Hand-over after the visit to the motion-control start-up.

They need a camera robot arm on its own floor stand, for repeatable film moves and effects passes. Three studios are waiting for the first units. The start-up expects to change details after the first shoots, then settle at about 50 rigs a year.

What it must do:
- Carry 10 kg, mounting plates included, with the centre of mass up to 200 mm from the mounting face and 50 mm off its axis. Dives pull up at 2 g on top of gravity.
- Reach 1.4 m from the pan axis to the mounting face.
- Hold a level lens anywhere from 150 mm to 2.4 m above the floor, pointing in any direction. The camera may hang upside down; the picture is flipped electronically.
- Pan at 5 m/s at full reach, and get there from rest within half a second.
- Pan through the full circle with no dead sector.
- Repeat a move within 0.1 mm.
- Stay where it is if power is cut.

What it must fit:
- The mounting face follows ISO 9409-1-40-4-M6. Their camera comes on a dovetail plate held by two 3/8-16 screws, 76 mm apart.
- Single-phase 230 V, 16 A. The control cabinet stands apart and is not ours.
- Studio floors are concrete and may be drilled. Nothing may stick up where crew walk over the fixings.
- It moves between stages on wheels, through 900 mm doors and on a stage lift that allows 360 kg, camera included.

Use is indoors, in dust and stage heat, with people and scenery close by. Nothing loose may hang outside the arm to catch on a set or show in a reflection. Studio technicians look after it: motors and greasing points must be reachable without lifting the arm off its stand.

The designer's answer:

**Where the shoulder has to stand**

A camera placed and aimed freely needs three axes for position and three for direction, so I take six: pan J1, shoulder J2, elbow J3, forearm roll J4, wrist bend J5 and flange roll J6. A linear gantry would also do it, but its rails stand in the set and have to be taken apart for every move.

I set the upper arm at 565 mm. The forearm is 690 mm long with a 65 mm offset, so 693 mm from J3 to J5. With J2 130 mm ahead of the pan axis, the wrist centre reaches 130 + 565 + 693 = 1,388 mm, and the flange is 97 mm further.

The lens sits 180 mm from the flange. If the base stood on the floor, J2 would be 450 mm up and the lens would top out at 450 + 1,258 + 97 + 180 = 1,985 mm, too low. A 745 mm pedestal puts J2 at 1,195 mm and the lens at up to 2,730 mm. Hung under the wrist, the camera gets its lens axis to about 90 mm above the floor.

The pedestal is a 406.4 mm pipe with a 9.5 mm wall, on an 800 mm square plate 20 mm thick. The whole robot's weight resists tipping with 323 kg × 9.81 × 0.4 m = 1,270 N m. I estimate 1,800 N m in a full-speed pan and 3,300 N m with J2 at its peak. A free-standing rig would need a far larger plate, which the door forbids. So four M16 countersunk screws in floor anchors hold it, heads flush, at roughly 2 kN each. Wheel brackets screw into sixteen M12 threads in the plate, four near each corner.

**Holding the camera out**

With the arm straight out, and my mass estimates of 36, 14, 11 and 4 kg for upper arm, elbow, forearm and wrist, J2 holds 9.81 × (10×1.55 + 4×1.29 + 11×1.01 + 14×0.69 + 36×0.30) = 512 N m. A counterweight 0.3 m behind the axis would have to weigh 174 kg, which breaks the lift's limit. The motor therefore carries the arm: 4.8 N m × 145 = 696 N m before losses, of which I count on 590.

| Axis | Needs, N m | Rated / peak, N m | Drive |
|---|---|---|---|
| J1 | 504 to accelerate | 370 / 1,100 | 1.5 kW, belt 22:36, cycloidal 59:1 |
| J2 | 512 to hold | 590 / 1,500 | 1.5 kW, cycloidal 145:1 |
| J3 | 191 to hold | 230 / 610 | 750 W, belt 32:48, cycloidal 81:1 |
| J4 | 32 to hold | 39 / 98 | 400 W, belt 40:64, strain wave 50:1 |
| J5 | 32 to hold | 34 / 74 | 200 W, belt 1:1, strain wave 80:1 |
| J6 | 5 to hold | 11 / 23 | 100 W, strain wave 50:1 |

The J1 figure is an estimated 70 kg m² brought to 3.6 rad/s in 0.5 s. Cycloidal units suit the three big joints, which take the shocks; strain wave units are lighter at the wrist. J4's crossed rollers also carry the forearm. At 3 g that is 29.4 × (10×0.72 + 4×0.46 + 11×0.2) = 331 N m, against the 580 they allow.

The J2 motor could sit beside the joint with a belt. It is 130 mm long and the side cover only 92 mm deep, so it would poke into the space where the arm swings. I put it on the axis, inside the arm's root. The arm hangs between two cheeks: the reducer and a steel hub on one side, a hollow journal and thin bearing on the other. The supports are 170 mm apart, so a full-torque pan loads the journal with 1,100 / 0.17 = 6.5 kN. J3 and J5 sit between two cheeks as well, but without a hub, and with their motors beside the axis on belts.

J5's output carries the wrist by friction under eight M4 screws: 8 × 5.2 kN × 0.15 × 20 mm = 125 N m, against a peak of 74. That preload needs class 10.9 steel; stainless screws must not go in there.

**Shells that can still change**

Base, shoulder, upper arm, elbow, extension and fork are hollow, with seats on several sides. Milling them from solid wastes most of the block and can't reach the closed rooms. Die-casting tools would delay the first units and freeze the details. At 50 a year, A356 sand castings fit: 1.2° draft on the four arm links, 3 mm left on machined faces, walls from 10 mm in the base to 6 mm in the forearm, and heat treatment before milling. The big covers are cast too.

The wrist and camera plates are milled from 6061. Hub and journals are turned from C45, and the tool flange from 303 stainless. Flat covers, motor plates and the connector tray are laser cut.

**Cables through five moving joints**

An outside loop would be simpler, but the brief rules it out. The harness enters by two connectors behind the base and rises through the hollow J1 reducer in an acetal sleeve of 40 mm bore. It then crosses J2 and J3 through their journals and passes J4 in a 23 mm sleeve. A 1.2 m loop hanging in the column takes the pan's twist: 190° / 1.2 m is about 160° a metre. Two turns coiled in the forearm extension take J4's. The J6 motor's leads spiral round J5.

**Stopping after more than a full turn**

The pan runs ±190°, so a fixed pin and block would meet too early. A pin under the shoulder runs in a groove in the base and pushes a sliding dog onto one of two rubber buffers. J2 and J3 land on 60 × 19 mm buffers one degree past their ranges. Their highest mean pressure comes at J2's forward end: 1,500 N m / 0.089 m over two buffers, or 7.4 MPa. Those 16.9 kN also pass through the joint, and the journal, which is nearer the middle, takes 16.9 × 121.5 / 170 = 12 kN of them. J4 to J6 have no mechanical stops and rely on the controller.

**Building and servicing it**

The pedestal is welded first. Base, J1 and shoulder go together on the bench and are bolted to it as a unit. Then come the upper arm with its J2 drive, the elbow with J4 already inside, the extension, fork, wrist and flange. The harness is threaded as each link goes on, and the covers close last.

The J1 motor and belt come out through a door in the column and a 264 mm hole in its top disc, with the arm in place. To free the belt from the harness, the connectors' contact inserts are taken out and passed through it. J2 and J3 are reached under their side covers, J4 under the elbow lid. The J2 motor comes out only together with its reducer, with the hub off and the upper arm propped. The three large reducers have grease nipples and drain plugs. Lithium cells behind the connector tray keep the encoders' turn counts; they are changed one at a time, with the tray pulled out still wired.

**What holds, and what I still have to prove**

- Payload 10 kg: met on holding torque at every axis. J5 is the tightest, 32 of 34 N m: the payload takes 98.1 × 0.301 = 29.5, and the wrist, centred about 40 mm out, could weigh 11 kg before the rest is used up.
- Dive at 2 g on top of gravity: to be tested with the mounting face pointing up or down, since J2 at full reach then needs 3 × 489 = 1,467 of its 1,500 N m on my estimated masses. Missed with it pointing sideways, where J5 needs 3 × 32 = 96 N m and has 74. J5 must get a reducer and belt for over 96 N m, light enough for J2's last 19 N m: the wide J3 belt and its pulleys add 0.14 kg to my estimate and take 2 of the 21. J2 itself needs up to 3 × 493 = 1,479 N m at the 1.4 m asked, where the levers shrink to 1.47, 1.21, 0.96, 0.67 and 0.30 m, but 3 × 512 = 1,536 N m with the arm straight, so the controller must be set to keep such dives within 1.4 m. J3 at 3 × 191 = 573 of 610 N m and J4 at 3 × 32 = 96 of 98 are close too: all three must be worked out again with the links weighed, before the first dive.
- Reach 1.4 m: met, 1,485 mm to the mounting face pointing outward. With the flange turned down it is 1,388 mm, 12 mm short: the start-up must say whether it needs 1.4 m there too, and if so the extension has to grow by that much.
- Lens height 150 mm to 2.4 m: met, about 90 to 2,730 mm. With the flange facing straight down, or up for the top heights, J6's ±360° points the level lens all round.
- Pan speed 5 m/s: met, 234°/s × 1,388 mm = 5.7 m/s at the wrist.
- Half a second from rest: 70 × 3.6 / 1,100 = 0.23 s on estimated inertia; to be tested.
- Full-circle pan: met, 380°.
- Repeat within 0.1 mm: to be tested. It leaves 15 arc seconds at the pan axis.
- Holding without power: every motor has a spring-applied brake; to be tested.
- ISO flange and dovetail screws: met, with four M6 on a 40 mm circle, a 25 mm recess and a 6 mm pin hole, and two 3/8-16 threads 76 mm apart.
- 230 V, 16 A: to be tested with the cabinet. The motors add up to 4.45 kW and the socket gives 3.7, so they can't all run at rating for long.
- 900 mm door: met without the wheels, 800 mm with the arm turned lengthwise.
- On wheels: missed so far. Only the threads are there; brackets and wheels still have to be designed.
- 360 kg: open until the wheels are drawn. The robot is 323 kg with camera, which leaves 37 kg for wheels, brackets and the stronger J5 drive.
- Flush floor fixings: met. The screw heads lie 0.3 mm below the plate's face, and the wheel brackets unscrew and leave only threaded holes. Welded pockets would stand 25 mm high about 100 mm from the screws and could trip someone.
- Nothing loose outside: met for the robot's own cables. The harness has no camera leads; those have to be strapped along the covers. At the joints they'd still hang in loops: can the start-up shoot on camera battery and radio link alone?
- Dust and stage heat: to be tested. The motors sit in closed shells without a fan.
- People close by: to be assessed with the controller, since the arm doesn't sense a touch. Scanners round the stand must stop the drives before anyone comes within reach; with an actor inside it, the drives must hold a safe slow speed, still to be worked out. None of the changes I call for is in the model that follows; this one, the J5 drive, the J1 buffers and the wheels with their brackets hold up its release.
- Access with the arm standing: met for motors and grease, with the arm propped for J2's motor. J3 to J5 need a prop too before their motor or belt comes off, because the brake goes with it. Changing the J1 reducer means lifting the arm.

Weak spots: the J1 buffers see 1,100 N m / 0.1275 m on 21 × 15 mm, 27 MPa or more with their rounded corners, far above the other stops and too much for rubber. A full-speed hit also brings ½ × 70 × 4.08² = 583 J. J1 must get larger or tougher buffers, worked out for both; those then need a crash test and a look after every hit, which means lifting the arm. The J3 belt pulls about 250 N at peak, and if it tears, the forearm falls past its brake. A 15 mm belt may pull only 270 N, so this one is 25 mm wide: 270 × 25 / 15 = 450 N. The fall itself is still unsolved, for the belts of J4 and J5 too: before anyone works within reach, even with the drives stopped, it must be settled which of these joints need a second brake on the reducer's side of the belt. J2's peak equals its reducer's limit. The upper arm's ears are thick and may hide shrinkage, so the first castings get X-rayed there. Reducers and the flat motors are made to order and must be ordered first. Their suppliers must also confirm the tilting loads, up to 3,300 N m on J1's reducer and 294 N × 0.22 m = 65 N m on J6's, and the 12 kN on J2's thin bearing. The wrist, the camera plates and the cable bows would glint in shot as bare metal, so they are painted like the castings, with their seats masked. The tool flange, the J6 reducer's rim and the stainless screws stay bare and may still glint.

design.py (build123d, millimetres) builds the pieces and their assembly, and ends with product, the parts list, where each made piece names the folder of its shop programs. Its other words: bodies: what moves as one, the first standing still; joins: how the copies of a body hold; joints: a tree, each at 0 in the pose drawn; stops: copies that meet at the end of a range; couples: gears, screws, belts and cables; followers: pushed along until they touch; cables: drawn only; order: each copy with the way it comes from, and how far; show: about six seconds of the product at work; stands: false if it is held, hung or bolted down; mounted: what a wall, door or bench holds; pushed: stays until it is moved on; yearly: how many are made in a year; spec: the ratings, loads, sizes and flows of such a product; drives: what moves each axis; tools: tool points with their payload; unit: two parts of one bought reducer or screw; tolerances: datums, sizes and fits that matter, by piece. Part 1 of 4:

FILE: design.py
import math
from collections import namedtuple
from functools import cache

from build123d import *


# ---------------------------------------------------------------- Axes
PEDESTAL_H = 745
J2_HEIGHT, J2_OFFSET = 450, 130
ARM_L = 565
J4_OFFSET = 65
ELBOW_L, EXTENSION_L, FOREARM_L = 270, 140, 420  # J3 to the J4 seam, seam to fork, seam to J5
FLANGE_DROP = 97
POSE = {"J1": -90, "J2": -10, "J3": 141, "J4": 0, "J5": 49, "J6": 35}
LIMITS = {"J1": (-190, 190), "J2": (-90, 150), "J3": (-10, 157.5), "J4": (-200, 200), "J5": (-120, 120), "J6": (-360, 360)}
OVERRUN = 1  # past each end of its range, J1, J2 or J3 meets a buffer
ORIGINS = {"J1": 35, "J2": 0, "J3": 90, "J5": 0, "J6": 0}  # here a gauge pin passes the joint's origin holes; J4 has two marks

# Links are drawn from the side: X to the rear, Y up, Z along J2 toward the drive side. Cables run on the other side.
BASE = Pos(0, 0, PEDESTAL_H)
SHOULDER = BASE * Pos(-J2_OFFSET, 0, J2_HEIGHT) * Rot(90, 0, 0)
ARM = SHOULDER * Rot(0, 0, POSE["J2"])
ELBOW = ARM * Pos(0, ARM_L) * Rot(0, 0, POSE["J3"] - 90)
FOREARM = ELBOW * Pos(-ELBOW_L, J4_OFFSET)
WRIST = FOREARM * Pos(-FOREARM_L, 0) * Rot(0, 0, POSE["J5"] - 90)
TOOL = WRIST * Pos(0, -FLANGE_DROP) * Rot(-90, 0, 0) * Rot(0, 0, POSE["J6"])
FLIP, OVER = Rot(0, 180, 0), Rot(180, 0, 0)

# ---------------------------------------------------------------- Shop standards
STOCK = 3  # machining allowance on castings
SPOT = 2  # depth of a spot face
DRAFT = 1.2
FIT = 0.04  # clearance of a pilot, off the shaft
TIGHT = 0.02  # a dowel's hole is reamed this much under where it is pressed in
PIN_SLIP = 0.03  # at J2, the wrist, the flange and the camera mount, the hole that goes over a dowel is reamed this much over
PIN_POSITION, J2_PIN_POSITION = 0.02, 0.04  # the diameter of the zone in which both holes of such a dowel lie; wider at J2
PIN_ROOM = 0.3  # a locating pin is pressed home in a blind hole, and has this much room at its other end
SLIP, FLOAT = 0.03, 0.6  # a support bearing slides on its journal, this far from the shoulder: the reducer locates the link
PLAY = 0.1  # clearance of a pilot that is milled, or over 100 across
LEAD = 0.6  # lead-in chamfer
EDGE_BREAK = 0.5  # ground on a plasma-cut edge
PITCH = {3: 0.5, 4: 0.7, 5: 0.8, 6: 1, 8: 1.25, 10: 1.5, 12: 1.75, 16: 2, 9.525: 1.5875}
TAP_DRILL = {3: 2.5, 4: 3.3, 5: 4.2, 6: 5, 8: 6.8, 10: 8.5, 12: 10.2, 9.525: 8}
CLEAR = {3: 3.4, 4: 4.5, 5: 5.5, 6: 6.6, 8: 9, 10: 11, 12: 14, 9.525: 10.5}
HEAD = {3: 5.5, 4: 7, 5: 8.5, 6: 10, 8: 13, 10: 16, 12: 18, 16: 24, 9.525: 14.3}
KEY = {3: 2.5, 4: 3, 5: 4, 6: 5, 8: 6, 10: 8, 12: 10, 9.525: 7.9}
SINK_D = 9.2  # countersink for M4
MARK_D, SMALL_PIN, SMALL_PIN_L, SMALL_PIN_OUT = 3, 4, 12, 5  # an origin mark; the dowels of the wrist and the camera mount
BUFFER, BUFFER_T = (60, 19), 15  # rubber of 90 Shore A
UNC = 9.525  # 3/8-16 UNC, the camera screw
UP, DOWN = (Align.CENTER, Align.CENTER, Align.MIN), (Align.CENTER, Align.CENTER, Align.MAX)

# kind: drill, tap, ream, flat (counterbore), sink (countersink), bore (milled round), seat (a bore with a lead-in)
Holes = namedtuple("Holes", "name kind plane points d depth")


def ring(pcd, count, start=0.0, centre=(0, 0)):
    turns = [math.radians(start + 360 * k / count) for k in range(count)]
    return [(centre[0] + pcd / 2 * math.cos(t), centre[1] + pcd / 2 * math.sin(t)) for t in turns]


def grid(w, h, centre=(0, 0)):
    return [(centre[0] + i * w / 2, centre[1] + j * h / 2) for i, j in ((-1, -1), (1, -1), (1, 1), (-1, 1))]


def polar(r, angle, centre=(0, 0)):
    return ring(2 * r, 1, angle, centre)[0]


def side(z):
    """A link's side face at z, looking outward, with X and Y as in the link (Y reversed on the cable side)."""
    return Plane((0, 0, z), (1, 0, 0), (0, 0, math.copysign(1, z)))


def far(points):
    return [(x, -y) for x, y in points]


def top(z, way=1):
    return Plane((0, 0, z), (1, 0, 0), (0, 0, way))


def deck(y, way=1, x=0):
    return Plane((x, y, 0), (1, 0, 0), (0, way, 0))


def end(x, way, y=0):
    return Plane((x, y, 0), (0, 1, 0), (way, 0, 0))


CENTRE = [(0, 0)]

# ---------------------------------------------------------------- Drive units, all
# Reducers and the flat motor are made to order; their sizes are estimated from units of these ratings, their gearing is left out
# A reducer's origin is the seat of its flange, its output toward +z. bolts, out_bolts, in_bolts: circle, count, thread.
Reducer = namedtuple("Reducer", "name ratio flange_d flange bolts body_d back front out_d out_z out_bolts through shaft_d bore in_d in_z in_bolts grams")
R1 = Reducer("cycloidal reducer, hollow, 59 to 1, 490 N m, bore 48", 59, 220, (0, 16), (204, 8, 8), 186, -34, 26, 150, 36, (116, 8, 10), True, 62, 48, 70, -42,
             (59, 6, 4), (6600, 6400, 1100))
R2 = Reducer("cycloidal reducer with motor flange, 145 to 1, peak 1500 N m, rated 600 N m", 145, 176, (0, 16), (162, 12, 8), 148, -20, 60, 120, 68, (92, 8, 10),
             False, 40, 0, 40, -14, None, (6400, 3500, 400))
R3 = Reducer("cycloidal reducer with pulley input, 81 to 1, 245 N m", 81, 135, (-12, 0), (124, 12, 5), 112, -18, 34, 94, 40, (68, 8, 8), True, 30, 0, 36, -22,
             (24, 4, 4), (1600, 2400, 300))
R4 = Reducer("strain wave reducer, hollow unit size 32 with square flange and post threads, 50 to 1, 76 N m, tilting moment 580 N m, bore 36", 50, 116, (0, 11),
             (130, 8, 5), 115, -32.5, 18, 97, 25, (72, 12, 5), False, 44, 36, 54, -39.5, (45, 6, 3), (2950, 900, 420))
R5 = Reducer("strain wave reducer, cup type size 20, 80 to 1, 34 N m, peak 74 N m", 80, 82, (-8, 0), (74, 8, 3), 66, -10, 21, 54, 25, (40, 8, 4), False, 20, 0, 22,
             -12, (14, 3, 3), (590, 230, 80))
R6 = Reducer("strain wave reducer, flat unit size 17, 50 to 1, 11 N m, peak 23 N m", 50, 84, (0, 15), (74, 6, 3), 62, -9, 15, 54, 17, (40, 12, 4), False, 20, 0, 20,
             -7, None, (490, 170, 40))
J4_BOLT_PAIR, J4_FLANGE_R = 8, 12  # the square flange has two screws in each corner, this many degrees off the diagonal
J1_POST_R = 84.5
J1_POSTS = [polar(J1_POST_R, a) for a in (-135, -70, 70, 135)]
J4_POSTS = [polar(39.5, a) for a in (-125, -95, 95, 125)]  # in line with the elbow's tail opening
# Grease goes in by a nipple and the old comes out by a drain: on a reducer's back, but at J2 in its output, under the near cover
GREASE_AT = {R2.name: (0, -R2.out_bolts[0] / 2), R3.name: (-51, 0)}
DRAIN_AT = {R1.name: polar(J1_POST_R, -165), **{name: (-x, -y) for name, (x, y) in GREASE_AT.items()}}
DRAIN_PLUG = (6, 6)  # thread and length; headless, so that it clears the turning output; its taper is left out
COUPLER_HOLE = 17  # in the J2 hub, for a grease gun's coupler
SEALING_CAP = (12, 4)  # closes the way to a motor's shaft screw
O_RINGS = {"J2": (95, 2), "J6": (30, 1.5)}  # round the pilot of a motor that faces a reducer's grease
O_RING_SEAT = (1.35, 0.75)  # width and depth, in cords
SHAFT_SCREWS = {R2.name: (5, 8, 16), R6.name: (3, 4.5, 10)}  # where the motor shaft carries the input: thread, web, length

# A motor's origin is its flange face, its shaft toward +z. plug: the power socket's thread.
# socket: how far back the sockets lie, on the +y side; with none, they stand on the end cap. The smallest motor has leads there.
Motor = namedtuple("Motor", "name frame length stator socket flange_t pcd screw pilot shaft key plug grams")
M1500 = Motor("flat AC servo motor 1.5 kW 200 V, 4.8 N m, 24 V brake, absolute encoder, thermal protector, shaft seal", 115, 130, 60, None, 10, 130, 6, 95, (16, 35), 5,
              17, (3900, 1200, 1100, 200))
M750 = Motor("AC servo motor 750 W 200 V, 2.4 N m, 24 V brake, absolute encoder, thermal protector", 80, 150, 75, None, 8, 90, 5, 70, (19, 40), 6,
             17, (2100, 750, 800, 150))
M400 = Motor("AC servo motor 400 W 200 V, 1.3 N m, 24 V brake, absolute encoder, thermal protector", 60, 135, 68, 56, 7, 70, 4, 50, (14, 30), 5,
             12, (1000, 330, 390, 80))
M200 = Motor("AC servo motor 200 W 200 V, 0.64 N m, 24 V brake, absolute encoder, thermal protector", 60, 108, 54, 44, 7, 70, 4, 50, (11, 25),
             4, 12, (680, 220, 330, 70))
M100 = Motor("AC servo motor 100 W 200 V, 0.32 N m, 24 V brake, absolute encoder, thermal protector, shaft seal, leads", 40, 96, 58, 49, 5, 46, 3, 30, (8, 23),
             3, 12, (415, 110, 160, 15))
# The harness is wrapped in felt tape where a clip grips it
CLIP_T, CLIP_REACH = 1.2, 9  # a P-clip's band, and from its loop to its screw
CLIPS = {"base": (25, 5, 0), "shoulder": (25, 5, 30), "upper arm": (20, 5, 20)}  # loop, screw, post
GROMMETS = {"shoulder": (36, 27, 18), "upper arm": (36, 27, 18), "elbow": (30, 14.4, 7)}  # hole, bore, length; the last grips its cables
SOCKET_SPREAD = 0.17  # of the frame
PLUGS = {17: (21, 30, "630 V 26 A"), 12: (15, 22, "630 V 8 A"), 8: (10, 14, "30 V 1.5 A")}  # thread: body diameter and length, rating
PLUG_THREAD, SOCKET_NECK = 6, 6
LEAD_D, LEAD_SOCKET_L, LEAD_CLIP_SCREW = 5, 22, 4  # the J6 motor's leads, and their sockets

Belt = namedtuple("Belt", "pitch width teeth big small")
# At peak torque the J1 belt pulls 510 N of the 800 that it may, the J3 belt 250 of 450. Each is tensioned to the note of its span.
B1, B3, B4, B5 = Belt(8, 20, 50, 36, 22), Belt(5, 25, 115, 48, 32), Belt(3, 9, 92, 64, 40), Belt(3, 9, 140, 30, 30)
PULLEY_FLANGE, PULLEY_HUB = 1.5, 7
ONE_FLANGE = [B1]  # its motor pulley slides into the belt from below, and is flanged at the hub only; the big pulley guides the belt


def pitch_r(belt, teeth):
    return teeth * belt.pitch / (2 * math.pi)


def span(belt):
    """Distance between the pulleys at which the belt is taut."""
    r1, r2, c = pitch_r(belt, belt.big), pitch_r(belt, belt.small), belt.teeth * belt.pitch / 2
    for _ in range(30):
        a = math.asin((r1 - r2) / c)
        c = (belt.teeth * belt.pitch - r1 * (math.pi + 2 * a) - r2 * (math.pi - 2 * a)) / (2 * math.cos(a))
    return c


def pulley_h(belt):
    return belt.width + 1 + 2 * PULLEY_FLANGE


def bolt_ring(bolts, centre=(0, 0)):
    return ring(bolts[0], bolts[1], 180 / bolts[1], centre)


def case_bolts(r):
    return [p for way in (1, -1) for p in ring(r.bolts[0], 4, 45 + way * J4_BOLT_PAIR)] if r is R4 else bolt_ring(r.bolts)


def o_ring_seat(name, plane):
    bore, cord = O_RINGS[name]
    return Holes("O-ring seat", "bore", plane, CENTRE, round(bore + 2 * O_RING_SEAT[0] * cord, 1), O_RING_SEAT[1] * cord)


def motor_holes(motor, centre=(0, 0)):
    return ring(motor.pcd, 4, 45, centre)


# Support side of a forked joint. bearing, seal: bore, outside, width; face: where the bearing stops;
# seat: the cheek's face, both along the joint's axis from the middle of the arm; housing: the bearing's bore in the link, M7
Journal = namedtuple("Journal", "bearing housing seal face seat pilot pilot_l flange_d flange_t bore bolts")
JOURNAL2 = Journal((150, 176, 13), 175.98, (160, 180, 10), 42, 97, 182, 12, 208, 10, 138, (196, 16, 6))
J2_PIN, J2_ORIGIN = (0, JOURNAL2.bolts[0] / 2), (0, -JOURNAL2.bolts[0] / 2)
JOURNAL3 = Journal((80, 100, 10), 99.98, (85, 100, 9), 48, 90, R3.body_d, 12, R3.flange_d, 8, 68, R3.bolts)
JOURNAL5 = Journal((50, 65, 7), 64.98, None, 35, 52, R5.body_d, 5, R5.flange_d, 5, 42, R5.bolts)

# ---------------------------------------------------------------- Pedestal
PLATE, PLATE_T, PLATE_CUT = 800, 20, 85
# The plate is always screwed down, to four M16 drop-in anchors in a concrete floor. Its weight holds only 1300 N m against tipping; a pan at
# full speed and reach makes 1800, and J2 at its peak 3300, which is 2 kN on an anchor.
ANCHORS, ANCHOR_D, ANCHOR_SINK, ANCHOR_SCREW = grid(300, 660), 18, 36.5, (16, 45)  # flush heads
ANCHOR_TOP = PLATE_T - (ANCHOR_SINK - 2.24 * ANCHOR_SCREW[0]) / 2  # a screw is drawn down to the floor, without its length in the anchor
WHEEL_SCREWS = [p for corner_at in grid(660, 480) for p in grid(80, 80, corner_at)]  # M12, for wheel brackets that come off on the stage
COLUMN_D, COLUMN_WALL = 406.4, 9.5
DISC_D, DISC_T = 424, 20
# The J1 motor, its belt and its plugs are reached through a door in the back of the column and through the disc.
DISC_HOLE, DOOR_WAY, DOOR_WAY_R, DOOR_DROP = 264, (200, 240), 20, 170
DOOR_ARC, DOOR_H, DOOR_T, DOOR_SCREW_ARC, DOOR_SCREW_H = 74, 280, 2, 66, 220

# ---------------------------------------------------------------- Base: origin under the foot, connector box toward +y
FOOT, FOOT_T, FOOT_CUT = 300, 30, 13
FOOT_BOLTS = grid(250, 250)
FOOT_DOWELS, DOWEL_D, FOOT_DOWEL_L = [(-134, -85), (134, 85)], 8, 24  # a round and a diamond pin
DATUM_W, DATUM_H, DATUM_OUT = 120, 20, 3
BARREL_D, BASE_H, BASE_BLEND = 285, 212, 5
BASE_WALL, BASE_DECK = 10, 22
RIM_Z, RIM_T, RIM_NOSE, RIM_STEP, RIM_BACK, RIM_FLAT = 182, 23, 105, 120, 90, 50
J1_GREASE = (25, 197)  # a nipple in the rim, and a passage to the reducer's port
# J1's stop: a pin under the shoulder runs in a groove, and pushes a sliding dog onto a buffer; so it turns further than half a turn each way
STOP_PIN_R, STOP_PIN_D, STOP_PIN_L, GROOVE_W, GROOVE_DEPTH = 133.5, 10, 40, 12, 7
DOG_W, DOG_DEPTH, DOG_ARC, DOG_PLAY, DOG_BUFFER = 24, 23, 12, 0.15, (21, 20)
DOG_R = STOP_PIN_R + (GROOVE_W - DOG_W) / 2
DOG_SWING = LIMITS["J1"][1] + OVERRUN - 180 + math.degrees(math.asin(STOP_PIN_D / 2 / STOP_PIN_R)) + DOG_ARC / 2
J1_ORIGIN_R = 165
BOX_W, BOX_Y = 222, 150
WINDOW, WINDOW_R, WINDOW_Z = (184, 116), 8, 106
TRAY_H, TRAY_IN, TRAY_T = 146, 18, 2.5
COLLAR, TRAY_GASKET_T, TRAY_SQUEEZE = (210, 134), 2, 0.3  # the tray is screwed down on a gasket, on a collar round the window
COLLAR_H = TRAY_IN - TRAY_GASKET_T + TRAY_SQUEEZE
TRAY_SCREWS = grid(196, 116)
CONNECTOR, CONNECTOR_BACK = (43, 113, 29), 14  # bulkhead housings of size 16B
CONNECTOR_CUT, CONNECTOR_HOLES, CONNECTOR_AT = (35, 86), (32, 103), [(-70, 0), (70, 0)]
BOARD, BOARD_R, BOARD_T, BOARD_AT, BOARD_HOLES, BOARD_POST = (84, 76), 3, 1.6, (0, 12), (74, 66), 6
BOARD_PLUG, BOARD_PLUG_H = (35, 12), 9
CELL_ROWS, CELL_X, CELL_PEGS, CELL_PEG_D = (-19.5, 0, 19.5), 15.5, [(-2.75, -6), (-49.23, 6)], 2.64  # Keystone 2460 holders for AA cells
EARTH_AT = (0, -46)
J1_POST, J1_PLATE_T = 40, 6
J1_WAY, J1_HOLE = 28, 44  # the plate is open to the front, so that it comes off the harness
BASE_CLIP = (-66, CLIPS["base"][0] / 2 + CLIP_REACH)  # its screw in the plate
SLOT = 4  # travel of a motor plate for tensioning

# ---------------------------------------------------------------- Shoulder: origin on J2
CHEEK_R, LOBE_R, LOBE_SPAN, LOBE_ANGLE = 112, 88, 115, -60
RING_Z, CHEEK_Z, LEDGE_Z = 68, 80, 85
PLATEAU_IN = 7  # the cheek's raised middle locates the cover
LEDGE_ROOM = 6  # round the cover, for the mill that faces the gasket's seat
SKIRT_Y = BASE_H + 1.5 - J2_HEIGHT
BLOCK_Y, BLOCK_TOP, BLOCK_FRONT, BLOCK_Z, BLOCK_CUT, POST_TOP = -223, -180, -8, 128, 12, -166
PAD_X, PAD_Z = (100, 192), 146
HUMP_Y, HUMP_TOP, HUMP_R, HUMP_Z = -163, -100, 90, 115
SADDLE_Y = -124
# Two buffers at each end of J2's range take its peak torque at 4 and 7 MPa; the stop block follows a degree later.
REAR_BUFFERS, FRONT_BUFFER_REACH = (152, 68), 89  # along the arm and across it
RECESS_X, RECESS_Y = 42, (-186, -156)
LUG_X, LUG_Y, LUG_W = 311, (-220, -184), 30
SHOULDER_WALL, SHOULDER_FLOOR = 9, -184
J1_SEAL = (220, 250, 15)
J1_FACE_Y = BASE_H + R1.out_z - J2_HEIGHT
HATCH, HATCH_X, HATCH_RIM, HATCH_T = (104, 90), 140, 12, 3
LOBE_WINDOW, LOBE_WINDOW_D = (91, -149), GROMMETS["shoulder"][0]
SHOULDER_CLIP = (LOBE_WINDOW[0], -100)
STOP_R, STOP_ANGLE, STOP_BLOCK, BUMPER_T = 123, 103, (26, 16, 11), 4
STOP_SCREW, STOP_PIN, PIN_D = (3.5, 0), (-7, 0), 6
STOP_SWING = 14.7  # from the block at an end of J2's range to the lug that its bumper meets two degrees later
STOP_LUGS = [STOP_ANGLE + limit + way * STOP_SWING for limit, way in zip(LIMITS["J2"], (-1, 1))]
SHOULDER_EARTH = (124, -81)
HUB_TOP, HUB_D, HUB_BORE = 147, 176, 156
SLEEVE1 = (46, 40, 74, 5, 123)  # tube outside and inside, flange and its thickness, length
SLEEVE2 = (134, 128, 172.1, 4, 69)  # pressed into the upper arm, so that it turns with the harness inside the journal
SLEEVE4 = (27, 23, 48, 4, 88)

# ---------------------------------------------------------------- Upper arm: origin on J2, J3 at +Y
ROOT_R, ARM_Z, ROOT_Z, ROOT_STEP = 108, 78, 66, 135
ARM_FRONT, ARM_SLOPE, ARM_REAR, CROTCH_Y, CROTCH_R = -100, 12.4, 105, 462, 90
ARM_WALL = 8
EAR_R, TIP_R, TIP_SPAN, TIP_ANGLE, EAR_Z = 92, 62, 200, -77.5, 70
SCOOP_R, SCOOP_DEPTH, SCOOP_Y = 42, 14, 290
J3_AT = (0, ARM_L)
J3_MOTOR_ANGLE = -73.5
J3_MOTOR = polar(span(B3), J3_MOTOR_ANGLE, J3_AT)
J3_PLATE, J3_PLATE_CUT, J3_PLATE_T, J3_PLATE_SCREWS = (84, 122), 26, 6, (24, 102)
ARM_WINDOW, ARM_WINDOW_D = (38, 336), GROMMETS["upper arm"][0]
PLUG_WINDOW, PLUG_WINDOW_AT = (76, 62), (J3_MOTOR[0], J3_MOTOR[1] + 8)  # round the J3 motor's plugs
J2_CORE, SLEEVE2_SEAT = 164, (172, 5)
J3_ORIGIN = (0, 71)
# The elbow's belly and its tail cover each land on a buffer in the crotch: where, in the elbow's frame, and the way that the face looks there
BELLY_STRIKE, TAIL_STRIKE_Y, CROTCH_ROOM = ((-80, -59), -95), 89, 3  # degrees of room beyond the buffer

# ---------------------------------------------------------------- Elbow: origin on J3, forearm toward -X
TUBE_H, TUBE_Z, TUBE_R = 128, 62, 7
NOSE_X, TAIL_X = 1 - ELBOW_L, 61
BELLY = [1, -4, -25, -39, -46, -50, -53, -56, -58, -60, -61, -62, -60, -54, -42, -22]  # underside, at even steps from nose to tail
BELLY_R = [7, 14, 32, 42, 46, 46, 46, 46, 46, 45, 43, 41, 39, 36, 33, 30]
TAIL_DROP = [2, 6, 17]  # of the top, at the last steps
ELBOW_WALL = 6.5
ELBOW_HUB_R, ELBOW_HUB_Z = 76, 68
NOSE_LUG = (40, 28, 28)
J4_SEAT_X, J4_POST, J4_PLATE_T = -251, 30, 5
LID_X, LID_L, LID_W, LID_H = -118, 236, 116, 13
LID_OPENING, LID_SCREWS = (202, 94), (216, 100)
TAIL_OPENING, TAIL_Y, TAIL_COVER, TAIL_T = (50, 88), 68, (76, 108), 6

# ---------------------------------------------------------------- Forearm: origin on J4 at the seam, wrist toward -X
TUBE_WALL, TUBE_BACK, TUBE_LUG = 6, 16, 20
FORK_BOLTS, SPIGOT_D, SPIGOT_L = grid(90, 52), 86, 4
FORK_PIN, FORK_PIN_L, FORK_PIN_OUT = (54, 0), 20, 8
TAPER_X, NOSE_R, FORK_GAP, FORK_SEAT, BAY_X = -305, 54, 44, 63, -335
BAY_Z, BAY_BACK, BAY_HOLE = 40, 18, 80
BOLT_SEAT, BOLT_SEAT_R, BOLT_SEAT_W, DRIVER_HOLE = (113, 93), 32, 8, 20  # the fork bolts are driven through plugged holes in the bay's front
LEAD_POCKET, LEAD_POCKET_X, LEAD_POCKET_Z, LEAD_JOINT = (72, 70), -336, 59, (-322, 10)  # where the J6 motor is plugged in
J5_ORIGIN_R = 47
J5_AT = (-FOREARM_L, 0)
J5_MOTOR = (span(B5) - FOREARM_L, 0)
J5_PLATE, J5_PLATE_T, J5_PLATE_Z, J5_PLATE_SCREWS = (104, 66), 4, 48, (86, 40)
FORK_WINDOW, FORK_WINDOW_X = (120, 66), -250
BELLY_PLATE, BELLY_PLATE_X, BELLY_PLATE_T = (60, 84), -242, 6
BOW_L, BOW_W, BOW_H, BOW_T, BOW_R, BOW_FOOT, BOW_BEND = 104, 14, 13, 1.5, 2, 16, 30
BOW_X = {"elbow": [-245], "extension": [-14], "fork": [-170, -328]}
BOW_SEAT, BOW_DROP = TUBE_H / 2 - 1.5, 3  # the foremost sits lower, on the taper

# ---------------------------------------------------------------- Wrist: origin on J5, flange toward -Y
WRIST_R, WRIST_Z, WRIST_W, WRIST_FOOT = 53, 42, 89, -56
WRIST_POCKET, WRIST_POCKET_TOP = (48, 46), 42
LEAD_WAY = (18, 30)  # width and depth of the channel by which the J6 motor's leads pass into the pocket
J5_SCREW = (R5.out_bolts[2], 10)  # button heads, which clear the J6 motor
WRIST_PLATE_T, WRIST_BOSS, WRIST_SCREWS = 8, 8, grid(72, 66)
TOOL_D, TOOL_T, TOOL_PCD, TOOL_RECESS, TOOL_PIN = 50, 8, 40, (25, 5), 6  # ISO 9409-1-40-4-M6
TOOL_SPIGOT, TOOL_DOWEL, TOOL_DOWEL_D = (20, 2), polar(15.5, 26), 3
WRIST_PINS, J6_ORIGIN = [(-36, 0), (36, 0)], (-37, 0)

# ---------------------------------------------------------------- Camera mount: origin on the flange, lens toward -X
# The camera is the payload
ADAPTER_H = 12
MOUNT, MOUNT_T, MOUNT_SCREWS = (106, 86), 10, grid(84, 64)
SLIDE, SLIDE_T, SLIDE_X = (168, 86), 12, 30
CAMERA_SCREWS, CAMERA_SINK, MOUNT_PINS = [(0, 0), (76, 0)], 11, [(0, -36), (0, 36)]
DOVETAIL, DOVETAIL_X, RAIL = (250, 98, 8), 42, (52, 64, 12)
RAIL_STOP_X, SAFETY_PIN_X, SAFETY_PIN = 159, -75, (6, 15, 4.5)  # a screw and a sprung pin keep the loosened camera on its rail; diameter, length, proud
BRIDGE, BRIDGE_X, ROD_D, ROD_PITCH, ROD_DROP = (150, 132), 50, 15, 60, 85  # 15 mm rods, 60 apart, 85 from the lens axis
CAMERA, CAMERA_X, LENS_DROP, LENS_D, LENS_FRONT = (128, 132, 150), 70, 180, 114, -92

# ---------------------------------------------------------------- Covers: origin on the joint's axis, at the seat
COVER_WALL, COVER_DRAFT = 5, 2.5
FOAM, GASKET = 2, 1.4  # a gasket as cut, and as squeezed
# backed: the pads whose seats are let in so far that the crown is thickened behind them
Cover = namedtuple("Cover", "big small span angle height edge across along boss backed", defaults=[()])
SHOULDER_COVER = Cover(CHEEK_R, LOBE_R, LOBE_SPAN, LOBE_ANGLE, 92, 12, 900, 1500, 72)
ELBOW_COVER = Cover(EAR_R, TIP_R, TIP_SPAN, -90, 70, 12, 600, 2600, 50)
PAD, PAD_T, PAD_PITCH = (46, 16), 6, 30
SHOULDER_PADS, SHOULDER_PAD_Z = [(-76, 0, 90), (76, 0, 90), (58, -122, 0)], 85.5  # x, y, turn
PAD_FLOOR, PAD_BACKING = 4, 5  # the metal under such a seat, and how far it reaches beyond the pad
SHOULDER_PLUGS = [(0, 60), (0, -60)]
ELBOW_PADS, ELBOW_PAD_Z = [(-49, -85, 90), (49, -85, 90)], 66
ELBOW_PLUG, ELBOW_POST = (0, 53), (0, -113)
SIDE_X, SIDE_H, SIDE_RAMP, SIDE_IN, SIDE_WALL = -162, 18, 30, 6, 4
SIDE_SCREWS = [(-172, -48), (-172, 48), (-270, -43), (-270, 43), (-322, -51), (-322, 51)]
SIDE_NOSE_SCREW = (-FOREARM_L - 45.5, 0)


# ---------------------------------------------------------------- Features that pieces share
def disc(d, z0, z1, at=(0, 0), mode=Mode.ADD):
    """A cylinder along z, in the part being built."""
    with Locations((*at, min(z0, z1))):
        Cylinder(d / 2, abs(z1 - z0), align=UP, mode=mode)


def block(x, y, z, mode=Mode.ADD):
    """A box between three pairs of coordinates, in the part being built."""
    with Locations((sum(x) / 2, sum(y) / 2, sum(z) / 2)):
        Box(abs(x[1] - x[0]), abs(y[1] - y[0]), abs(z[1] - z[0]), mode=mode)


def slab(sketch, z0, z1, taper=0, mode=Mode.ADD, plane=Plane.XY):
    """The sketch, drawn out from z0 to z1."""
    extrude(plane.offset(z0).location * sketch, amount=abs(z1 - z0), dir=plane.z_dir * math.copysign(1, z1 - z0), taper=taper, mode=mode)


def hole_places(holes):
    return [holes.plane.location * Pos(x, y) for x, y in holes.points]


def machine(table):
    """Cuts each row of a hole table into the part being built. A tapped hole's pilot runs three pitches deeper."""
    for h in table:
        r = h.d / 2
        outline = {
            "tap": lambda: [(r, 0), (r, -h.depth), (TAP_DRILL[h.d] / 2, -h.depth), (TAP_DRILL[h.d] / 2, -h.depth - 3 * PITCH[h.d])],
            "seat": lambda: [(r + LEAD, 0), (r, -LEAD), (r, -h.depth)],
            "sink": lambda: [(r, 0), (r - h.depth, -h.depth)],
        }.get(h.kind, lambda: [(r, 0), (r, -h.depth)])()
        cutter = Solid.revolve(Face(Wire.make_polygon([(x, 0, z) for x, z in [(0, 0), *outline, (0, outline[-1][1])]])), 360, Axis.Z)
        add([place * cutter for place in hole_places(h)], mode=Mode.SUBTRACT)


def turned(profile, mode=Mode.ADD):
    """A profile of (diameter, z), revolved about z in the part being built."""
    revolve(Face(Wire.make_polygon([(d / 2, 0, z) for d, z in profile])), Axis.Z, mode=mode)


def rounded(size, r, at=(0, 0)):
    with BuildSketch() as outline:
        with Locations(at):
            RectangleRounded(*size, r)
    return outline.sketch


def clipped(size, cut, at=(0, 0)):
    with BuildSketch() as outline:
        with Locations(at):
            Rectangle(*size)
        chamfer(outline.vertices(), cut)
    return outline.sketch


def teardrop(big, small, length, angle, at=(0, 0)):
    lean, tip = math.degrees(math.acos((big - small) / length)), polar(length, angle, at)
    a, b = polar(big, angle + lean, at), polar(big, angle - lean, at)
    c, d = polar(small, angle - lean, tip), polar(small, angle + lean, tip)
    with BuildSketch() as outline:
        with BuildLine():
            ThreePointArc(a, polar(big, angle + 180, at), b)
            Line(b, c)
            ThreePointArc(c, polar(small, angle, tip), d)
            Line(d, a)
        make_face()
    return outline.sketch


def sector(r, width, arc, corner):
    """A piece of a ring, about the y axis."""
    with BuildSketch() as outline:
        Circle(r + width / 2)
        Circle(r - width / 2, mode=Mode.SUBTRACT)
        Polygon((0, 0), polar(2 * r, 90 - arc / 2), polar(2 * r, 90 + arc / 2), align=None, mode=Mode.INTERSECT)
        if corner:
            fillet(outline.vertices(), corner)
    return outline.sketch


def buffer_seat(at, facing):
    """Where a buffer stands that meets, at this point, a face which looks this way."""
    return Pos(*at) * Rot(0, 0, facing) * Plane((BUFFER_T, 0, 0), (0, 0, 1), (-1, 0, 0)).location


def on_seat(seat, along, out=0):
    return tuple((seat * Pos(0, along, out)).position)[:2]


def pad_screws(pads):
    return [polar(way * PAD_PITCH / 2, turn, (x, y)) for x, y, turn in pads for way in (1, -1)]


# ---------------------------------------------------------------- Pedestal
FLOOR_HOLES = [Holes("anchor holes", "drill", top(PLATE_T), ANCHORS, ANCHOR_D, PLATE_T),
               Holes("countersinks", "sink", top(PLATE_T), ANCHORS, ANCHOR_SINK, (ANCHOR_SINK - ANCHOR_D) / 2),
               Holes("wheel bracket screws", "tap", top(PLATE_T), WHEEL_SCREWS, 12, PLATE_T + 1)]
DISC_HOLES = [Holes("foot bolts", "tap", top(DISC_T), FOOT_BOLTS, 12, DISC_T + 4),
              Holes("foot dowels", "ream", top(DISC_T), FOOT_DOWELS, DOWEL_D - TIGHT, FOOT_DOWEL_L / 2)]
COLUMN_L = PEDESTAL_H - PLATE_T - DISC_T
DOOR_FACE = Plane((0, COLUMN_D / 2, COLUMN_L - DOOR_DROP), (-1, 0, 0), (0, 1, 0))
DOOR_WAY_DEPTH = 40


def door_holes(name, kind, r, d, depth):
    return [Holes(name, kind, Plane(Rot(0, 0, way * DOOR_SCREW_ARC / 2) * DOOR_FACE.offset(r - COLUMN_D / 2).location),
                  [(0, -DOOR_SCREW_H / 2), (0, DOOR_SCREW_H / 2)], d, depth) for way in (1, -1)]


COLUMN_HOLES = door_holes("door screws", "tap", COLUMN_D / 2, 5, COLUMN_WALL + 2)
DOOR_HOLES = door_holes("screws", "drill", COLUMN_D / 2 + DOOR_T, CLEAR[5], DOOR_T + 1)


def make_floor_plate():
    with BuildPart() as plate:
        slab(clipped((PLATE, PLATE), PLATE_CUT), 0, PLATE_T)
        chamfer(plate.edges().group_by(Axis.Z)[-1], EDGE_BREAK)
        machine(FLOOR_HOLES)
    return plate.part


def make_column():
    with BuildPart() as column:
        disc(COLUMN_D, 0, COLUMN_L)
        disc(COLUMN_D - 2 * COLUMN_WALL, 0, COLUMN_L, mode=Mode.SUBTRACT)
        slab(rounded(DOOR_WAY, DOOR_WAY_R), -DOOR_WAY_DEPTH, 0, mode=Mode.SUBTRACT, plane=DOOR_FACE)
        machine(COLUMN_HOLES)
    return column.part


def make_column_door():
    with BuildPart() as door:
        slab(sector((COLUMN_D + DOOR_T) / 2, DOOR_T, DOOR_ARC, 0), DOOR_FACE.origin.Z - DOOR_H / 2, DOOR_FACE.origin.Z + DOOR_H / 2)
        machine(DOOR_HOLES)
    return door.part


def disc_profile(stock=0):
    return [(DISC_D - 2, 0), (DISC_D, 1), (DISC_D, DISC_T - 1), (DISC_D - 2 - 2 * stock, DISC_T + stock)], [(DISC_HOLE, 0), (DISC_HOLE, DISC_T + stock)]


def make_top_disc():
    outside, inside = disc_profile()
    with BuildPart() as part:
        turned(outside + inside[::-1])
        machine(DISC_HOLES + [Holes("drill points", "sink", top(DISC_T - FOOT_DOWEL_L / 2), FOOT_DOWELS, DOWEL_D - 0.2, 2.4)])
    return part.part


def strip(start, runs, t, r):
    """Section of a bent strip, from its underside at start: each run is a straight length, then a bend (up if positive)."""
    x, y, heading, under, over = *start, 0, [], []
    for length, bend in runs:
        x1, y1 = polar(length, heading, (x, y))
        under.append(Edge.make_line((x, y), (x1, y1)))
        over.append(Edge.make_line(polar(t, heading + 90, (x, y)), polar(t, heading + 90, (x1, y1))))
        x, y = x1, y1
        if bend:
            way = math.copysign(90, bend)
            radii = (r + t, r) if bend > 0 else (r, r + t)
            centre = polar(radii[0], heading + way, (x, y))
            for edges, radius in zip((under, over), radii):
                edges.append(Edge.make_three_point_arc(*(polar(radius, heading - way + bend * k / 2, centre) for k in range(3))))
            x, y, heading = *polar(radii[0], heading - way + bend, centre), heading + bend
    half = Face(Wire([*under, Edge.make_line(under[-1] @ 1, over[-1] @ 1), *over, Edge.make_line(over[0] @ 0, under[0] @ 0)]))
    with BuildSketch() as section:
        add(half)
        mirror(about=Plane.YZ)
    return section.sketch


# ---------------------------------------------------------------- Base
BASE_REAR = Plane((0, BOX_Y, WINDOW_Z), (-1, 0, 0), (0, 1, 0))
BASE_HOLES = [  # seats and threads for J1 and the tray
    Holes("foot bolts", "drill", top(0, -1), far(FOOT_BOLTS), CLEAR[12], FOOT_T + 1),
    Holes("foot dowels", "ream", top(0, -1), far(FOOT_DOWELS), DOWEL_D, FOOT_DOWEL_L / 2 + PIN_ROOM),
    Holes("bolt spot faces", "flat", top(FOOT_T + BASE_BLEND), FOOT_BOLTS, 26, BASE_BLEND + SPOT),
    Holes("J1 pilot", "seat", top(BASE_H), CENTRE, R1.body_d, BASE_H - RIM_Z + 1),
    Holes("J1 case screws", "tap", top(BASE_H), bolt_ring(R1.bolts), 8, BASE_DECK + 3),
    Holes("J1 origin hole", "ream", top(RIM_Z + RIM_T), [polar(J1_ORIGIN_R, 90 + ORIGINS["J1"])], PIN_D, 10),
    Holes("tray screws", "tap", BASE_REAR.offset(COLLAR_H), TRAY_SCREWS, 4, 11),
]
GREASE_FACE = end(BARREL_D / 2 + 0.5, 1)
GREASE_HOLES = [Holes("grease nipple", "tap", GREASE_FACE, [J1_GREASE], 8, 8),
                Holes("grease passage", "drill", GREASE_FACE, [J1_GREASE], TAP_DRILL[8], (BARREL_D - R1.body_d) / 2 + 6)]
DOG_POCKET_ARC = 2 * (DOG_SWING + math.degrees(math.asin(DOG_BUFFER[1] / DOG_R))) + DOG_ARC


def dog_pocket():
    return Rot(0, 0, 180) * sector(DOG_R, DOG_W, DOG_POCKET_ARC, 5.5)


@cache
def base_casting(stock=STOCK):
    r, inner = BARREL_D / 2, BARREL_D - 2 * BASE_WALL
    with BuildSketch() as rim:
        half = [(RIM_NOSE, -r - 0.5), (RIM_NOSE, -RIM_STEP), (r + 0.5, -10), (r + 0.5, RIM_BACK), (BOX_W / 2, RIM_BACK + 14), (BOX_W / 2, BOX_Y)]
        Polygon(*half, *[(-x, y) for x, y in half[::-1]], align=None)
        fillet(rim.vertices().filter_by_position(Axis.Y, -BARREL_D, RIM_BACK + 20), 4)
    with BuildPart() as base:
        slab(clipped((FOOT, FOOT), FOOT_CUT), -stock, FOOT_T)
        disc(BARREL_D, 0, BASE_H + stock)
        fillet([e for e in base.edges().filter_by(GeomType.CIRCLE) if abs(e.center().Z - FOOT_T) < 0.01], BASE_BLEND)
        block((-BOX_W / 2, BOX_W / 2), (0, BOX_Y), (-stock, RIM_Z))
        fillet(base.edges(Select.NEW).filter_by(Axis.Z), BASE_BLEND)
        slab(rounded(COLLAR, 4), 0, COLLAR_H + stock, plane=BASE_REAR)
        slab(rim.sketch, RIM_Z, RIM_Z + RIM_T)
        block((-RIM_FLAT / 2, RIM_FLAT / 2), (-r - 0.5, 0), (RIM_Z + RIM_T, BASE_H + stock))
        block((-DATUM_W / 2, DATUM_W / 2), (-FOOT / 2 - DATUM_OUT, 0), (5, 5 + DATUM_H))
        with BuildPart(mode=Mode.SUBTRACT) as room:
            disc(inner, -stock, BASE_H - BASE_DECK)
            fillet(room.edges().group_by(Axis.Z)[-1], 6)
            block((-r, r), (-r, 10 - R1.body_d / 2), (RIM_Z, BASE_H), mode=Mode.SUBTRACT)  # under the dog's pocket
            slab(rounded((WINDOW[0] + 4, 60), 8, (0, BOX_Y - 38)), -stock, RIM_Z)
        slab(rounded(WINDOW, WINDOW_R), -30, COLLAR_H + stock, mode=Mode.SUBTRACT, plane=BASE_REAR)
        disc(R1.body_d - 2 * STOCK, RIM_Z, BASE_H + stock, mode=Mode.SUBTRACT)
    return base.part


def make_base():
    with BuildPart() as base:
        add(base_casting(0))
        inner, outer, floor = 2 * STOP_PIN_R - GROOVE_W, 2 * STOP_PIN_R + GROOVE_W, BASE_H - GROOVE_DEPTH
        turned([(inner, floor), (outer, floor), (outer, BASE_H), (inner, BASE_H)], Mode.SUBTRACT)
        slab(dog_pocket(), BASE_H - DOG_DEPTH, BASE_H, mode=Mode.SUBTRACT)
        machine(BASE_HOLES + GREASE_HOLES)
    return base.part


DOG_H = DOG_DEPTH - 0.5


def dog_outline():
    return Pos(0, -DOG_R) * sector(DOG_R, DOG_W - 2 * DOG_PLAY, DOG_ARC, 1.5)


def make_j1_dog():
    return plate(dog_outline(), DOG_H)


# ---------------------------------------------------------------- Shoulder
J1_UNDER = deck(SKIRT_Y, -1, J2_OFFSET)
HATCH_SCREWS = grid(HATCH[0] + HATCH_RIM, HATCH[1] - 20, (HATCH_X, 0))
LOBE_POSTS = pad_screws(SHOULDER_PADS[2:])
SLEEVE1_SCREWS = ring(60, 3)
SHOULDER_CLIP_POST = (SHOULDER_CLIP[0] + CLIPS["shoulder"][0] / 2 + CLIP_REACH, SHOULDER_CLIP[1])
J1_STEPS = [(J1_SEAL[1], J1_SEAL[2] + 1), (R1.flange_d + 6, J1_FACE_Y - 7 - SKIRT_Y), (R1.out_d, J1_FACE_Y - SKIRT_Y)]
STOP_PIN_OUT = SKIRT_Y + J2_HEIGHT - BASE_H + GROOVE_DEPTH - 1
LIP_SEAT = Rot(0, 0, LIMITS["J2"][1] + OVERRUN) * buffer_seat(polar(FRONT_BUFFER_REACH, 90 - ARM_SLOPE,
        polar(-ARM_FRONT * math.cos(math.radians(ARM_SLOPE)), 180 - ARM_SLOPE)), 180 - ARM_SLOPE)
SADDLE_LIP, LIP_BACK = on_seat(LIP_SEAT, -BUFFER[1] / 2 - 2), on_seat(LIP_SEAT, 0)
SADDLE_X = SADDLE_LIP[0] + (LIP_BACK[0] - SADDLE_LIP[0]) * (SADDLE_Y - SADDLE_LIP[1]) / (LIP_BACK[1] - SADDLE_LIP[1])

SHOULDER_HOLES = [  # seats and threads for J1, J2 and the covers
    Holes("J1 seal seat", "seat", J1_UNDER, CENTRE, *J1_STEPS[0]),
    Holes("room for the J1 case", "bore", J1_UNDER, CENTRE, *J1_STEPS[1]),
    Holes("J1 output pilot", "seat", deck(J1_FACE_Y - 7, -1, J2_OFFSET), CENTRE, R1.out_d, 7),
    Holes("sleeve bore", "bore", deck(J1_FACE_Y, -1, J2_OFFSET), CENTRE, SLEEVE1[0] + 0.2, SHOULDER_FLOOR - J1_FACE_Y + 1),
    Holes("J1 output bolts", "tap", deck(J1_FACE_Y, -1, J2_OFFSET), bolt_ring(R1.out_bolts), 10, SHOULDER_FLOOR - J1_FACE_Y + 3),
    Holes("sleeve spot face", "bore", deck(SHOULDER_FLOOR, 1, J2_OFFSET), CENTRE, SLEEVE1[2] + 4, SPOT),
    Holes("sleeve screws", "tap", deck(SHOULDER_FLOOR - SPOT, 1, J2_OFFSET), SLEEVE1_SCREWS, 4, 10),
    Holes("clip post", "tap", side(-JOURNAL2.seat), far([SHOULDER_CLIP_POST]), 5, 11),
    Holes("earth screw", "tap", side(-JOURNAL2.seat), far([SHOULDER_EARTH]), 4, 11),
    Holes("origin mark", "drill", side(BARREL_D / 2), [(J2_OFFSET, SKIRT_Y + 6)], MARK_D, 4),
    Holes("J1 stop pin", "ream", J1_UNDER, [(STOP_PIN_R, 0)], STOP_PIN_D - TIGHT, STOP_PIN_L - STOP_PIN_OUT + 1),
    Holes("J1 origin hole", "ream", deck(LUG_Y[0], -1, J2_OFFSET), [(J1_ORIGIN_R, 0)], PIN_D, LUG_Y[1] - LUG_Y[0] + 1),
    Holes("J2 origin hole", "ream", side(JOURNAL2.seat), [J2_ORIGIN], PIN_D, JOURNAL2.seat - RING_Z + 1),
    Holes("hatch screws", "tap", deck(SADDLE_Y + 1), HATCH_SCREWS, 4, 12),
    *[row for way, flip in ((1, list), (-1, far)) for row in (
        Holes("J2 pilot", "seat", side(way * JOURNAL2.seat), CENTRE, JOURNAL2.pilot, JOURNAL2.seat - RING_Z + 1),
        Holes("J2 flange screws", "tap", side(way * JOURNAL2.seat), bolt_ring(JOURNAL2.bolts), 6, 15),
        Holes("J2 flange dowel", "ream", side(way * JOURNAL2.seat), [J2_PIN], PIN_D - TIGHT, 12),
        Holes("cover posts", "tap", side(way * JOURNAL2.seat), flip(LOBE_POSTS), 4, 11))],
]


def lobe(grow=0):
    return teardrop(CHEEK_R + grow, LOBE_R + grow, LOBE_SPAN, LOBE_ANGLE)


def hump(wall, floor):
    """The turret's round back: a drum with a conical top, flat at both sides."""
    r, slant = BARREL_D / 2 - wall, 0.4 * wall
    with BuildPart() as drum:
        with BuildSketch(Plane.XY.shift_origin((J2_OFFSET, 0, 0))):
            Polygon((0, floor), (r, floor), (r, HUMP_Y - slant), (HUMP_R - wall, HUMP_TOP - slant), (0, HUMP_TOP - slant), align=None)
        revolve(axis=Axis((J2_OFFSET, 0, 0), (0, 1, 0)))
        fillet([e for e in drum.edges().filter_by(GeomType.CIRCLE) if abs(e.center().Y - HUMP_Y + slant) < 0.01], 24 - wall)
        block((PAD_X[0], LUG_X), (floor, 0), (wall - HUMP_Z, HUMP_Z - wall), mode=Mode.INTERSECT)
    return drum.part


@cache
def shoulder_casting(stock=STOCK):
    plan = deck(0)
    with BuildSketch() as channel:  # the upper arm swings here
        Polygon((BLOCK_FRONT - 1, RECESS_Y[0]), (RECESS_X, RECESS_Y[0] + 6), (RECESS_X, RECESS_Y[1]), (SADDLE_LIP[0], RECESS_Y[1]), SADDLE_LIP,
                (SADDLE_X, SADDLE_Y), (LUG_X, SADDLE_Y), (LUG_X, 0), (BLOCK_FRONT - 1, 0), align=None)
        fillet(channel.vertices().filter_by_position(Axis.X, SADDLE_X - 1, RECESS_X + 1), 6)
    with BuildPart() as shoulder:
        slab(clipped((J2_OFFSET - BLOCK_FRONT + BLOCK_CUT, 2 * BLOCK_Z), BLOCK_CUT, ((J2_OFFSET + BLOCK_FRONT + BLOCK_CUT) / 2, 0)),
             BLOCK_Y, BLOCK_TOP, plane=plan)
        slab(clipped((60, 2 * BLOCK_Z), BLOCK_CUT, (BLOCK_FRONT + 30, 0)), BLOCK_TOP, POST_TOP, plane=plan)
        slab(rounded((PAD_X[1] - PAD_X[0], 2 * PAD_Z), 4, (sum(PAD_X) / 2, 0)), BLOCK_Y + 3, BLOCK_TOP, plane=plan)
        fillet(shoulder.edges(Select.NEW).filter_by(Axis.Y), 4)
        with Locations(plan.location * Pos(J2_OFFSET, 0, SKIRT_Y - stock)):
            Cylinder(BARREL_D / 2, BLOCK_Y + 3 - SKIRT_Y + stock, align=UP)
        add(hump(0, BLOCK_Y))
        block((BLOCK_FRONT + 4, J2_OFFSET), (BLOCK_TOP, SADDLE_Y + 10), (-LEDGE_Z + 1, LEDGE_Z - 1))
        slab(rounded((80, LUG_W), 4, (LUG_X - 40, 0)), *LUG_Y, plane=plan)
        with BuildPart(mode=Mode.SUBTRACT) as gap:
            slab(channel.sketch, -CHEEK_Z, CHEEK_Z)
            fillet(gap.faces().filter_by(Plane.XY).edges(), 2)
        for way in (1, -1):
            slab(lobe(LEDGE_ROOM), way * (LEDGE_Z - 1), way * (PAD_Z + 1), mode=Mode.SUBTRACT)
            slab(lobe(), way * CHEEK_Z, way * (LEDGE_Z + stock))
            slab(lobe(stock / 2 - PLATEAU_IN), way * LEDGE_Z, way * (JOURNAL2.seat + stock))
            disc(2 * CHEEK_R, way * RING_Z, way * CHEEK_Z)
        for angle in STOP_LUGS:
            with Locations(Rot(0, 0, angle) * Pos(STOP_R - 5, 0, RING_Z)):
                Box(26, 18, CHEEK_Z - RING_Z, align=UP)
        slab(rounded((HATCH[0] + 2 * HATCH_RIM, HATCH[1] + 2 * HATCH_RIM), 10, (HATCH_X, 0)), SADDLE_Y - 2, SADDLE_Y + 1 + stock, plane=plan)
        with BuildPart(mode=Mode.SUBTRACT) as room:
            add(hump(SHOULDER_WALL, SHOULDER_FLOOR))
            block((PAD_X[0], 155), (SHOULDER_FLOOR, 0), (-HUMP_Z, HUMP_Z), mode=Mode.SUBTRACT)
            slab(rounded((120, 2 * (CHEEK_Z - 4)), 12, (RECESS_X + SHOULDER_WALL + 60, 0)), SHOULDER_FLOOR, 0, plane=plan)
            block((0, LUG_X), (SADDLE_Y - SHOULDER_WALL, 0), (-HUMP_Z, HUMP_Z), mode=Mode.SUBTRACT)
            fillet(room.faces().sort_by(Axis.Y)[0].edges(), 4)
        slab(rounded(HATCH, 12, (HATCH_X, 0)), SADDLE_Y - 15, SADDLE_Y + 1 + stock, mode=Mode.SUBTRACT, plane=plan)
        disc(LOBE_WINDOW_D, -JOURNAL2.seat - stock, -70, LOBE_WINDOW, mode=Mode.SUBTRACT)
        disc(JOURNAL2.pilot - 2 * STOCK, -PAD_Z, PAD_Z, mode=Mode.SUBTRACT)
        with Locations(J1_UNDER.offset(stock)):
            for d, depth in [*J1_STEPS, (SLEEVE1[0], SHOULDER_FLOOR - SKIRT_Y + 2 * STOCK)]:
                Cylinder(d / 2 - STOCK, depth - STOCK + stock, align=DOWN, mode=Mode.SUBTRACT)
    return shoulder.part


def make_shoulder():
    with BuildPart() as shoulder:
        add(shoulder_casting(0))
        machine(SHOULDER_HOLES)
    return shoulder.part


# ---------------------------------------------------------------- Upper arm
EAR = Pos(*J3_AT) * Rot(0, 0, TIP_ANGLE + 90)  # the elbow cover's frame on the arm
ELBOW_POSTS = [*pad_screws(ELBOW_PADS), ELBOW_POST]
EAR_POSTS = [tuple((EAR * Pos(*p)).position)[:2] for p in ELBOW_POSTS]
ARM_CLIP = (-24, -136)  # in the cover's frame
EAR_CLIP_POST = (ARM_CLIP[0] - CLIPS["upper arm"][0] / 2 - CLIP_REACH, ARM_CLIP[1])
ARM_CLIP_POST = tuple((EAR * Pos(*EAR_CLIP_POST)).position)[:2]
STOP_AT = polar(STOP_R, STOP_ANGLE)
J3_WINDOW = (M750.frame + 6, M750.frame + 6)
J3_ENDS = [Pos(*J3_AT) * Rot(0, 0, limit + way * OVERRUN - 90) for limit, way in zip(LIMITS["J3"], (-1, 1))]
CROTCH_SEATS = [J3_ENDS[0] * buffer_seat((TAIL_X + TAIL_T, TAIL_STRIKE_Y), 0), J3_ENDS[1] * buffer_seat(*BELLY_STRIKE)]
ARM_HOLES = [  # seats and threads for J2, J3 and the covers
    Holes("J2 pilot", "seat", side(ROOT_Z), CENTRE, R2.body_d, 20),
    Holes("J2 case screws", "tap", side(ROOT_Z), bolt_ring(R2.bolts), 8, 21),
    Holes("stop block screw", "tap", side(ROOT_Z), [polar(STOP_SCREW[0], STOP_ANGLE + 90, STOP_AT)], 6, 13),
    Holes("stop block pin", "ream", side(ROOT_Z), [polar(STOP_PIN[0], STOP_ANGLE + 90, STOP_AT)], PIN_D - TIGHT, 11),
    Holes("motor plate screws", "tap", side(JOURNAL3.seat), grid(*J3_PLATE_SCREWS, J3_MOTOR), 5, 12),
    Holes("clip post", "tap", side(-JOURNAL3.seat), far([ARM_CLIP_POST]), 5, 11),
    Holes("J2 seal seat", "seat", side(-ROOT_Z), CENTRE, JOURNAL2.seal[1], JOURNAL2.seal[2]),
    Holes("J2 bearing seat", "seat", side(JOURNAL2.seal[2] - ROOT_Z), CENTRE, JOURNAL2.housing, ROOT_Z - JOURNAL2.seal[2] - JOURNAL2.face),
    Holes("J2 sleeve seat", "bore", side(-JOURNAL2.face), CENTRE, *SLEEVE2_SEAT),
    Holes("J2 origin hole", "ream", side(ROOT_Z), [polar(-J2_ORIGIN[1], -90 - ORIGINS["J2"])], PIN_D, 10),
    Holes("J3 origin hole", "ream", side(JOURNAL3.seat), [polar(J3_ORIGIN[1], ORIGINS["J3"], J3_AT)], SMALL_PIN, JOURNAL3.seat - EAR_Z + 1),
    *[row for way, flip in ((1, list), (-1, far)) for row in (
        Holes("J3 pilot", "seat", side(way * JOURNAL3.seat), flip([J3_AT]), R3.body_d, JOURNAL3.seat - EAR_Z + 1),
        Holes("J3 flange screws", "tap", side(way * JOURNAL3.seat), flip(bolt_ring(R3.bolts, J3_AT)), 5, 15),
        Holes("cover posts", "tap", side(way * JOURNAL3.seat), flip(EAR_POSTS), 4, 11))],
]


def ear(grow=0):
    return teardrop(EAR_R + grow, TIP_R + grow, TIP_SPAN, TIP_ANGLE, J3_AT)


def arm_front(y):
    return ARM_FRONT + y * math.tan(math.radians(ARM_SLOPE))


def arm_outline(wall=0):
    r, high = ROOT_R - wall, CROTCH_Y - wall
    heel = polar(r, 180 - ARM_SLOPE + math.degrees(math.acos((-ARM_FRONT - wall) * math.cos(math.radians(ARM_SLOPE)) / r)))
    with BuildSketch() as outline:
        with BuildLine():
            ThreePointArc(heel, (0, -r), (r, 0))
            Polyline((r, 0), (ARM_REAR - wall, high), (arm_front(high) + wall, high), heel)
        make_face()
        fillet(outline.vertices().sort_by(Axis.X)[0], 40 - wall)
        fillet(outline.vertices().group_by(Axis.Y)[-1].sort_by(Axis.X)[0], CROTCH_R - wall)
        fillet(outline.vertices().group_by(Axis.Y)[-1].sort_by(Axis.X)[-1], 22 - wall)
    return outline.sketch


def scoop(grow=0):
    """The groove in the arm's front that clears the folded elbow."""
    r = SCOOP_R + grow
    with BuildPart() as groove:
        with BuildSketch(Pos(arm_front(SCOOP_Y), SCOOP_Y) * Rot(0, 0, -ARM_SLOPE) * Pos(SCOOP_DEPTH - SCOOP_R, 0)):
            with BuildLine():
                CenterArc((0, 0), r, 180, 90)
                Polyline((0, -r), (0, 170), (-r, 170), (-r, 0))
            make_face()
        revolve(axis=Axis((arm_front(SCOOP_Y), SCOOP_Y, 0),
                          (math.sin(math.radians(ARM_SLOPE)), math.cos(math.radians(ARM_SLOPE)), 0)).located(Pos(*polar(SCOOP_DEPTH - SCOOP_R, -ARM_SLOPE))))
    return groove.part


def crotch_relief(grow=0):
    """The elbow's belly, folded past its buffer; it curves away toward the nose."""
    at, facing = BELLY_STRIKE
    belly = J3_ENDS[1] * Rot(0, 0, CROTCH_ROOM) * Pos(*at) * Rot(0, 0, facing + 88) * Plane.YZ.location
    with BuildPart() as relief:
        slab(rounded((TUBE_H + 2 * grow, 2 * (TUBE_Z + grow)), max(BELLY_R) + grow, (TUBE_H / 2, 0)), -120, 0, plane=Plane(belly))
    return relief.part


def crotch_rib():
    """The seats of the two J3 buffers."""
    tail, belly = CROTCH_SEATS
    reach = BUFFER[1] / 2 + 1
    with BuildSketch() as section:
        Polygon(on_seat(belly, -2 * reach), on_seat(tail, reach, -2 * ARM_WALL), on_seat(tail, reach), on_seat(tail, -2 * reach), on_seat(belly, reach), align=None)
    return section.sketch


@cache
def arm_skin(stock=STOCK):
    with BuildPart() as arm:
        slab(arm_outline(), 0, ARM_Z, DRAFT)
        fillet(arm.edges().group_by(Axis.Z)[-1], 3)
        slab(Face(Wire.make_circle(ROOT_STEP - stock)), ROOT_Z + stock, ARM_Z, -stock, Mode.SUBTRACT)
        slab(ear(), JOURNAL3.seat + stock, EAR_Z, -DRAFT)
        slab(crotch_rib(), 0, EAR_Z)
        mirror(about=Plane.XY)
        add([scoop(), crotch_relief()], mode=Mode.SUBTRACT)
    return arm.part
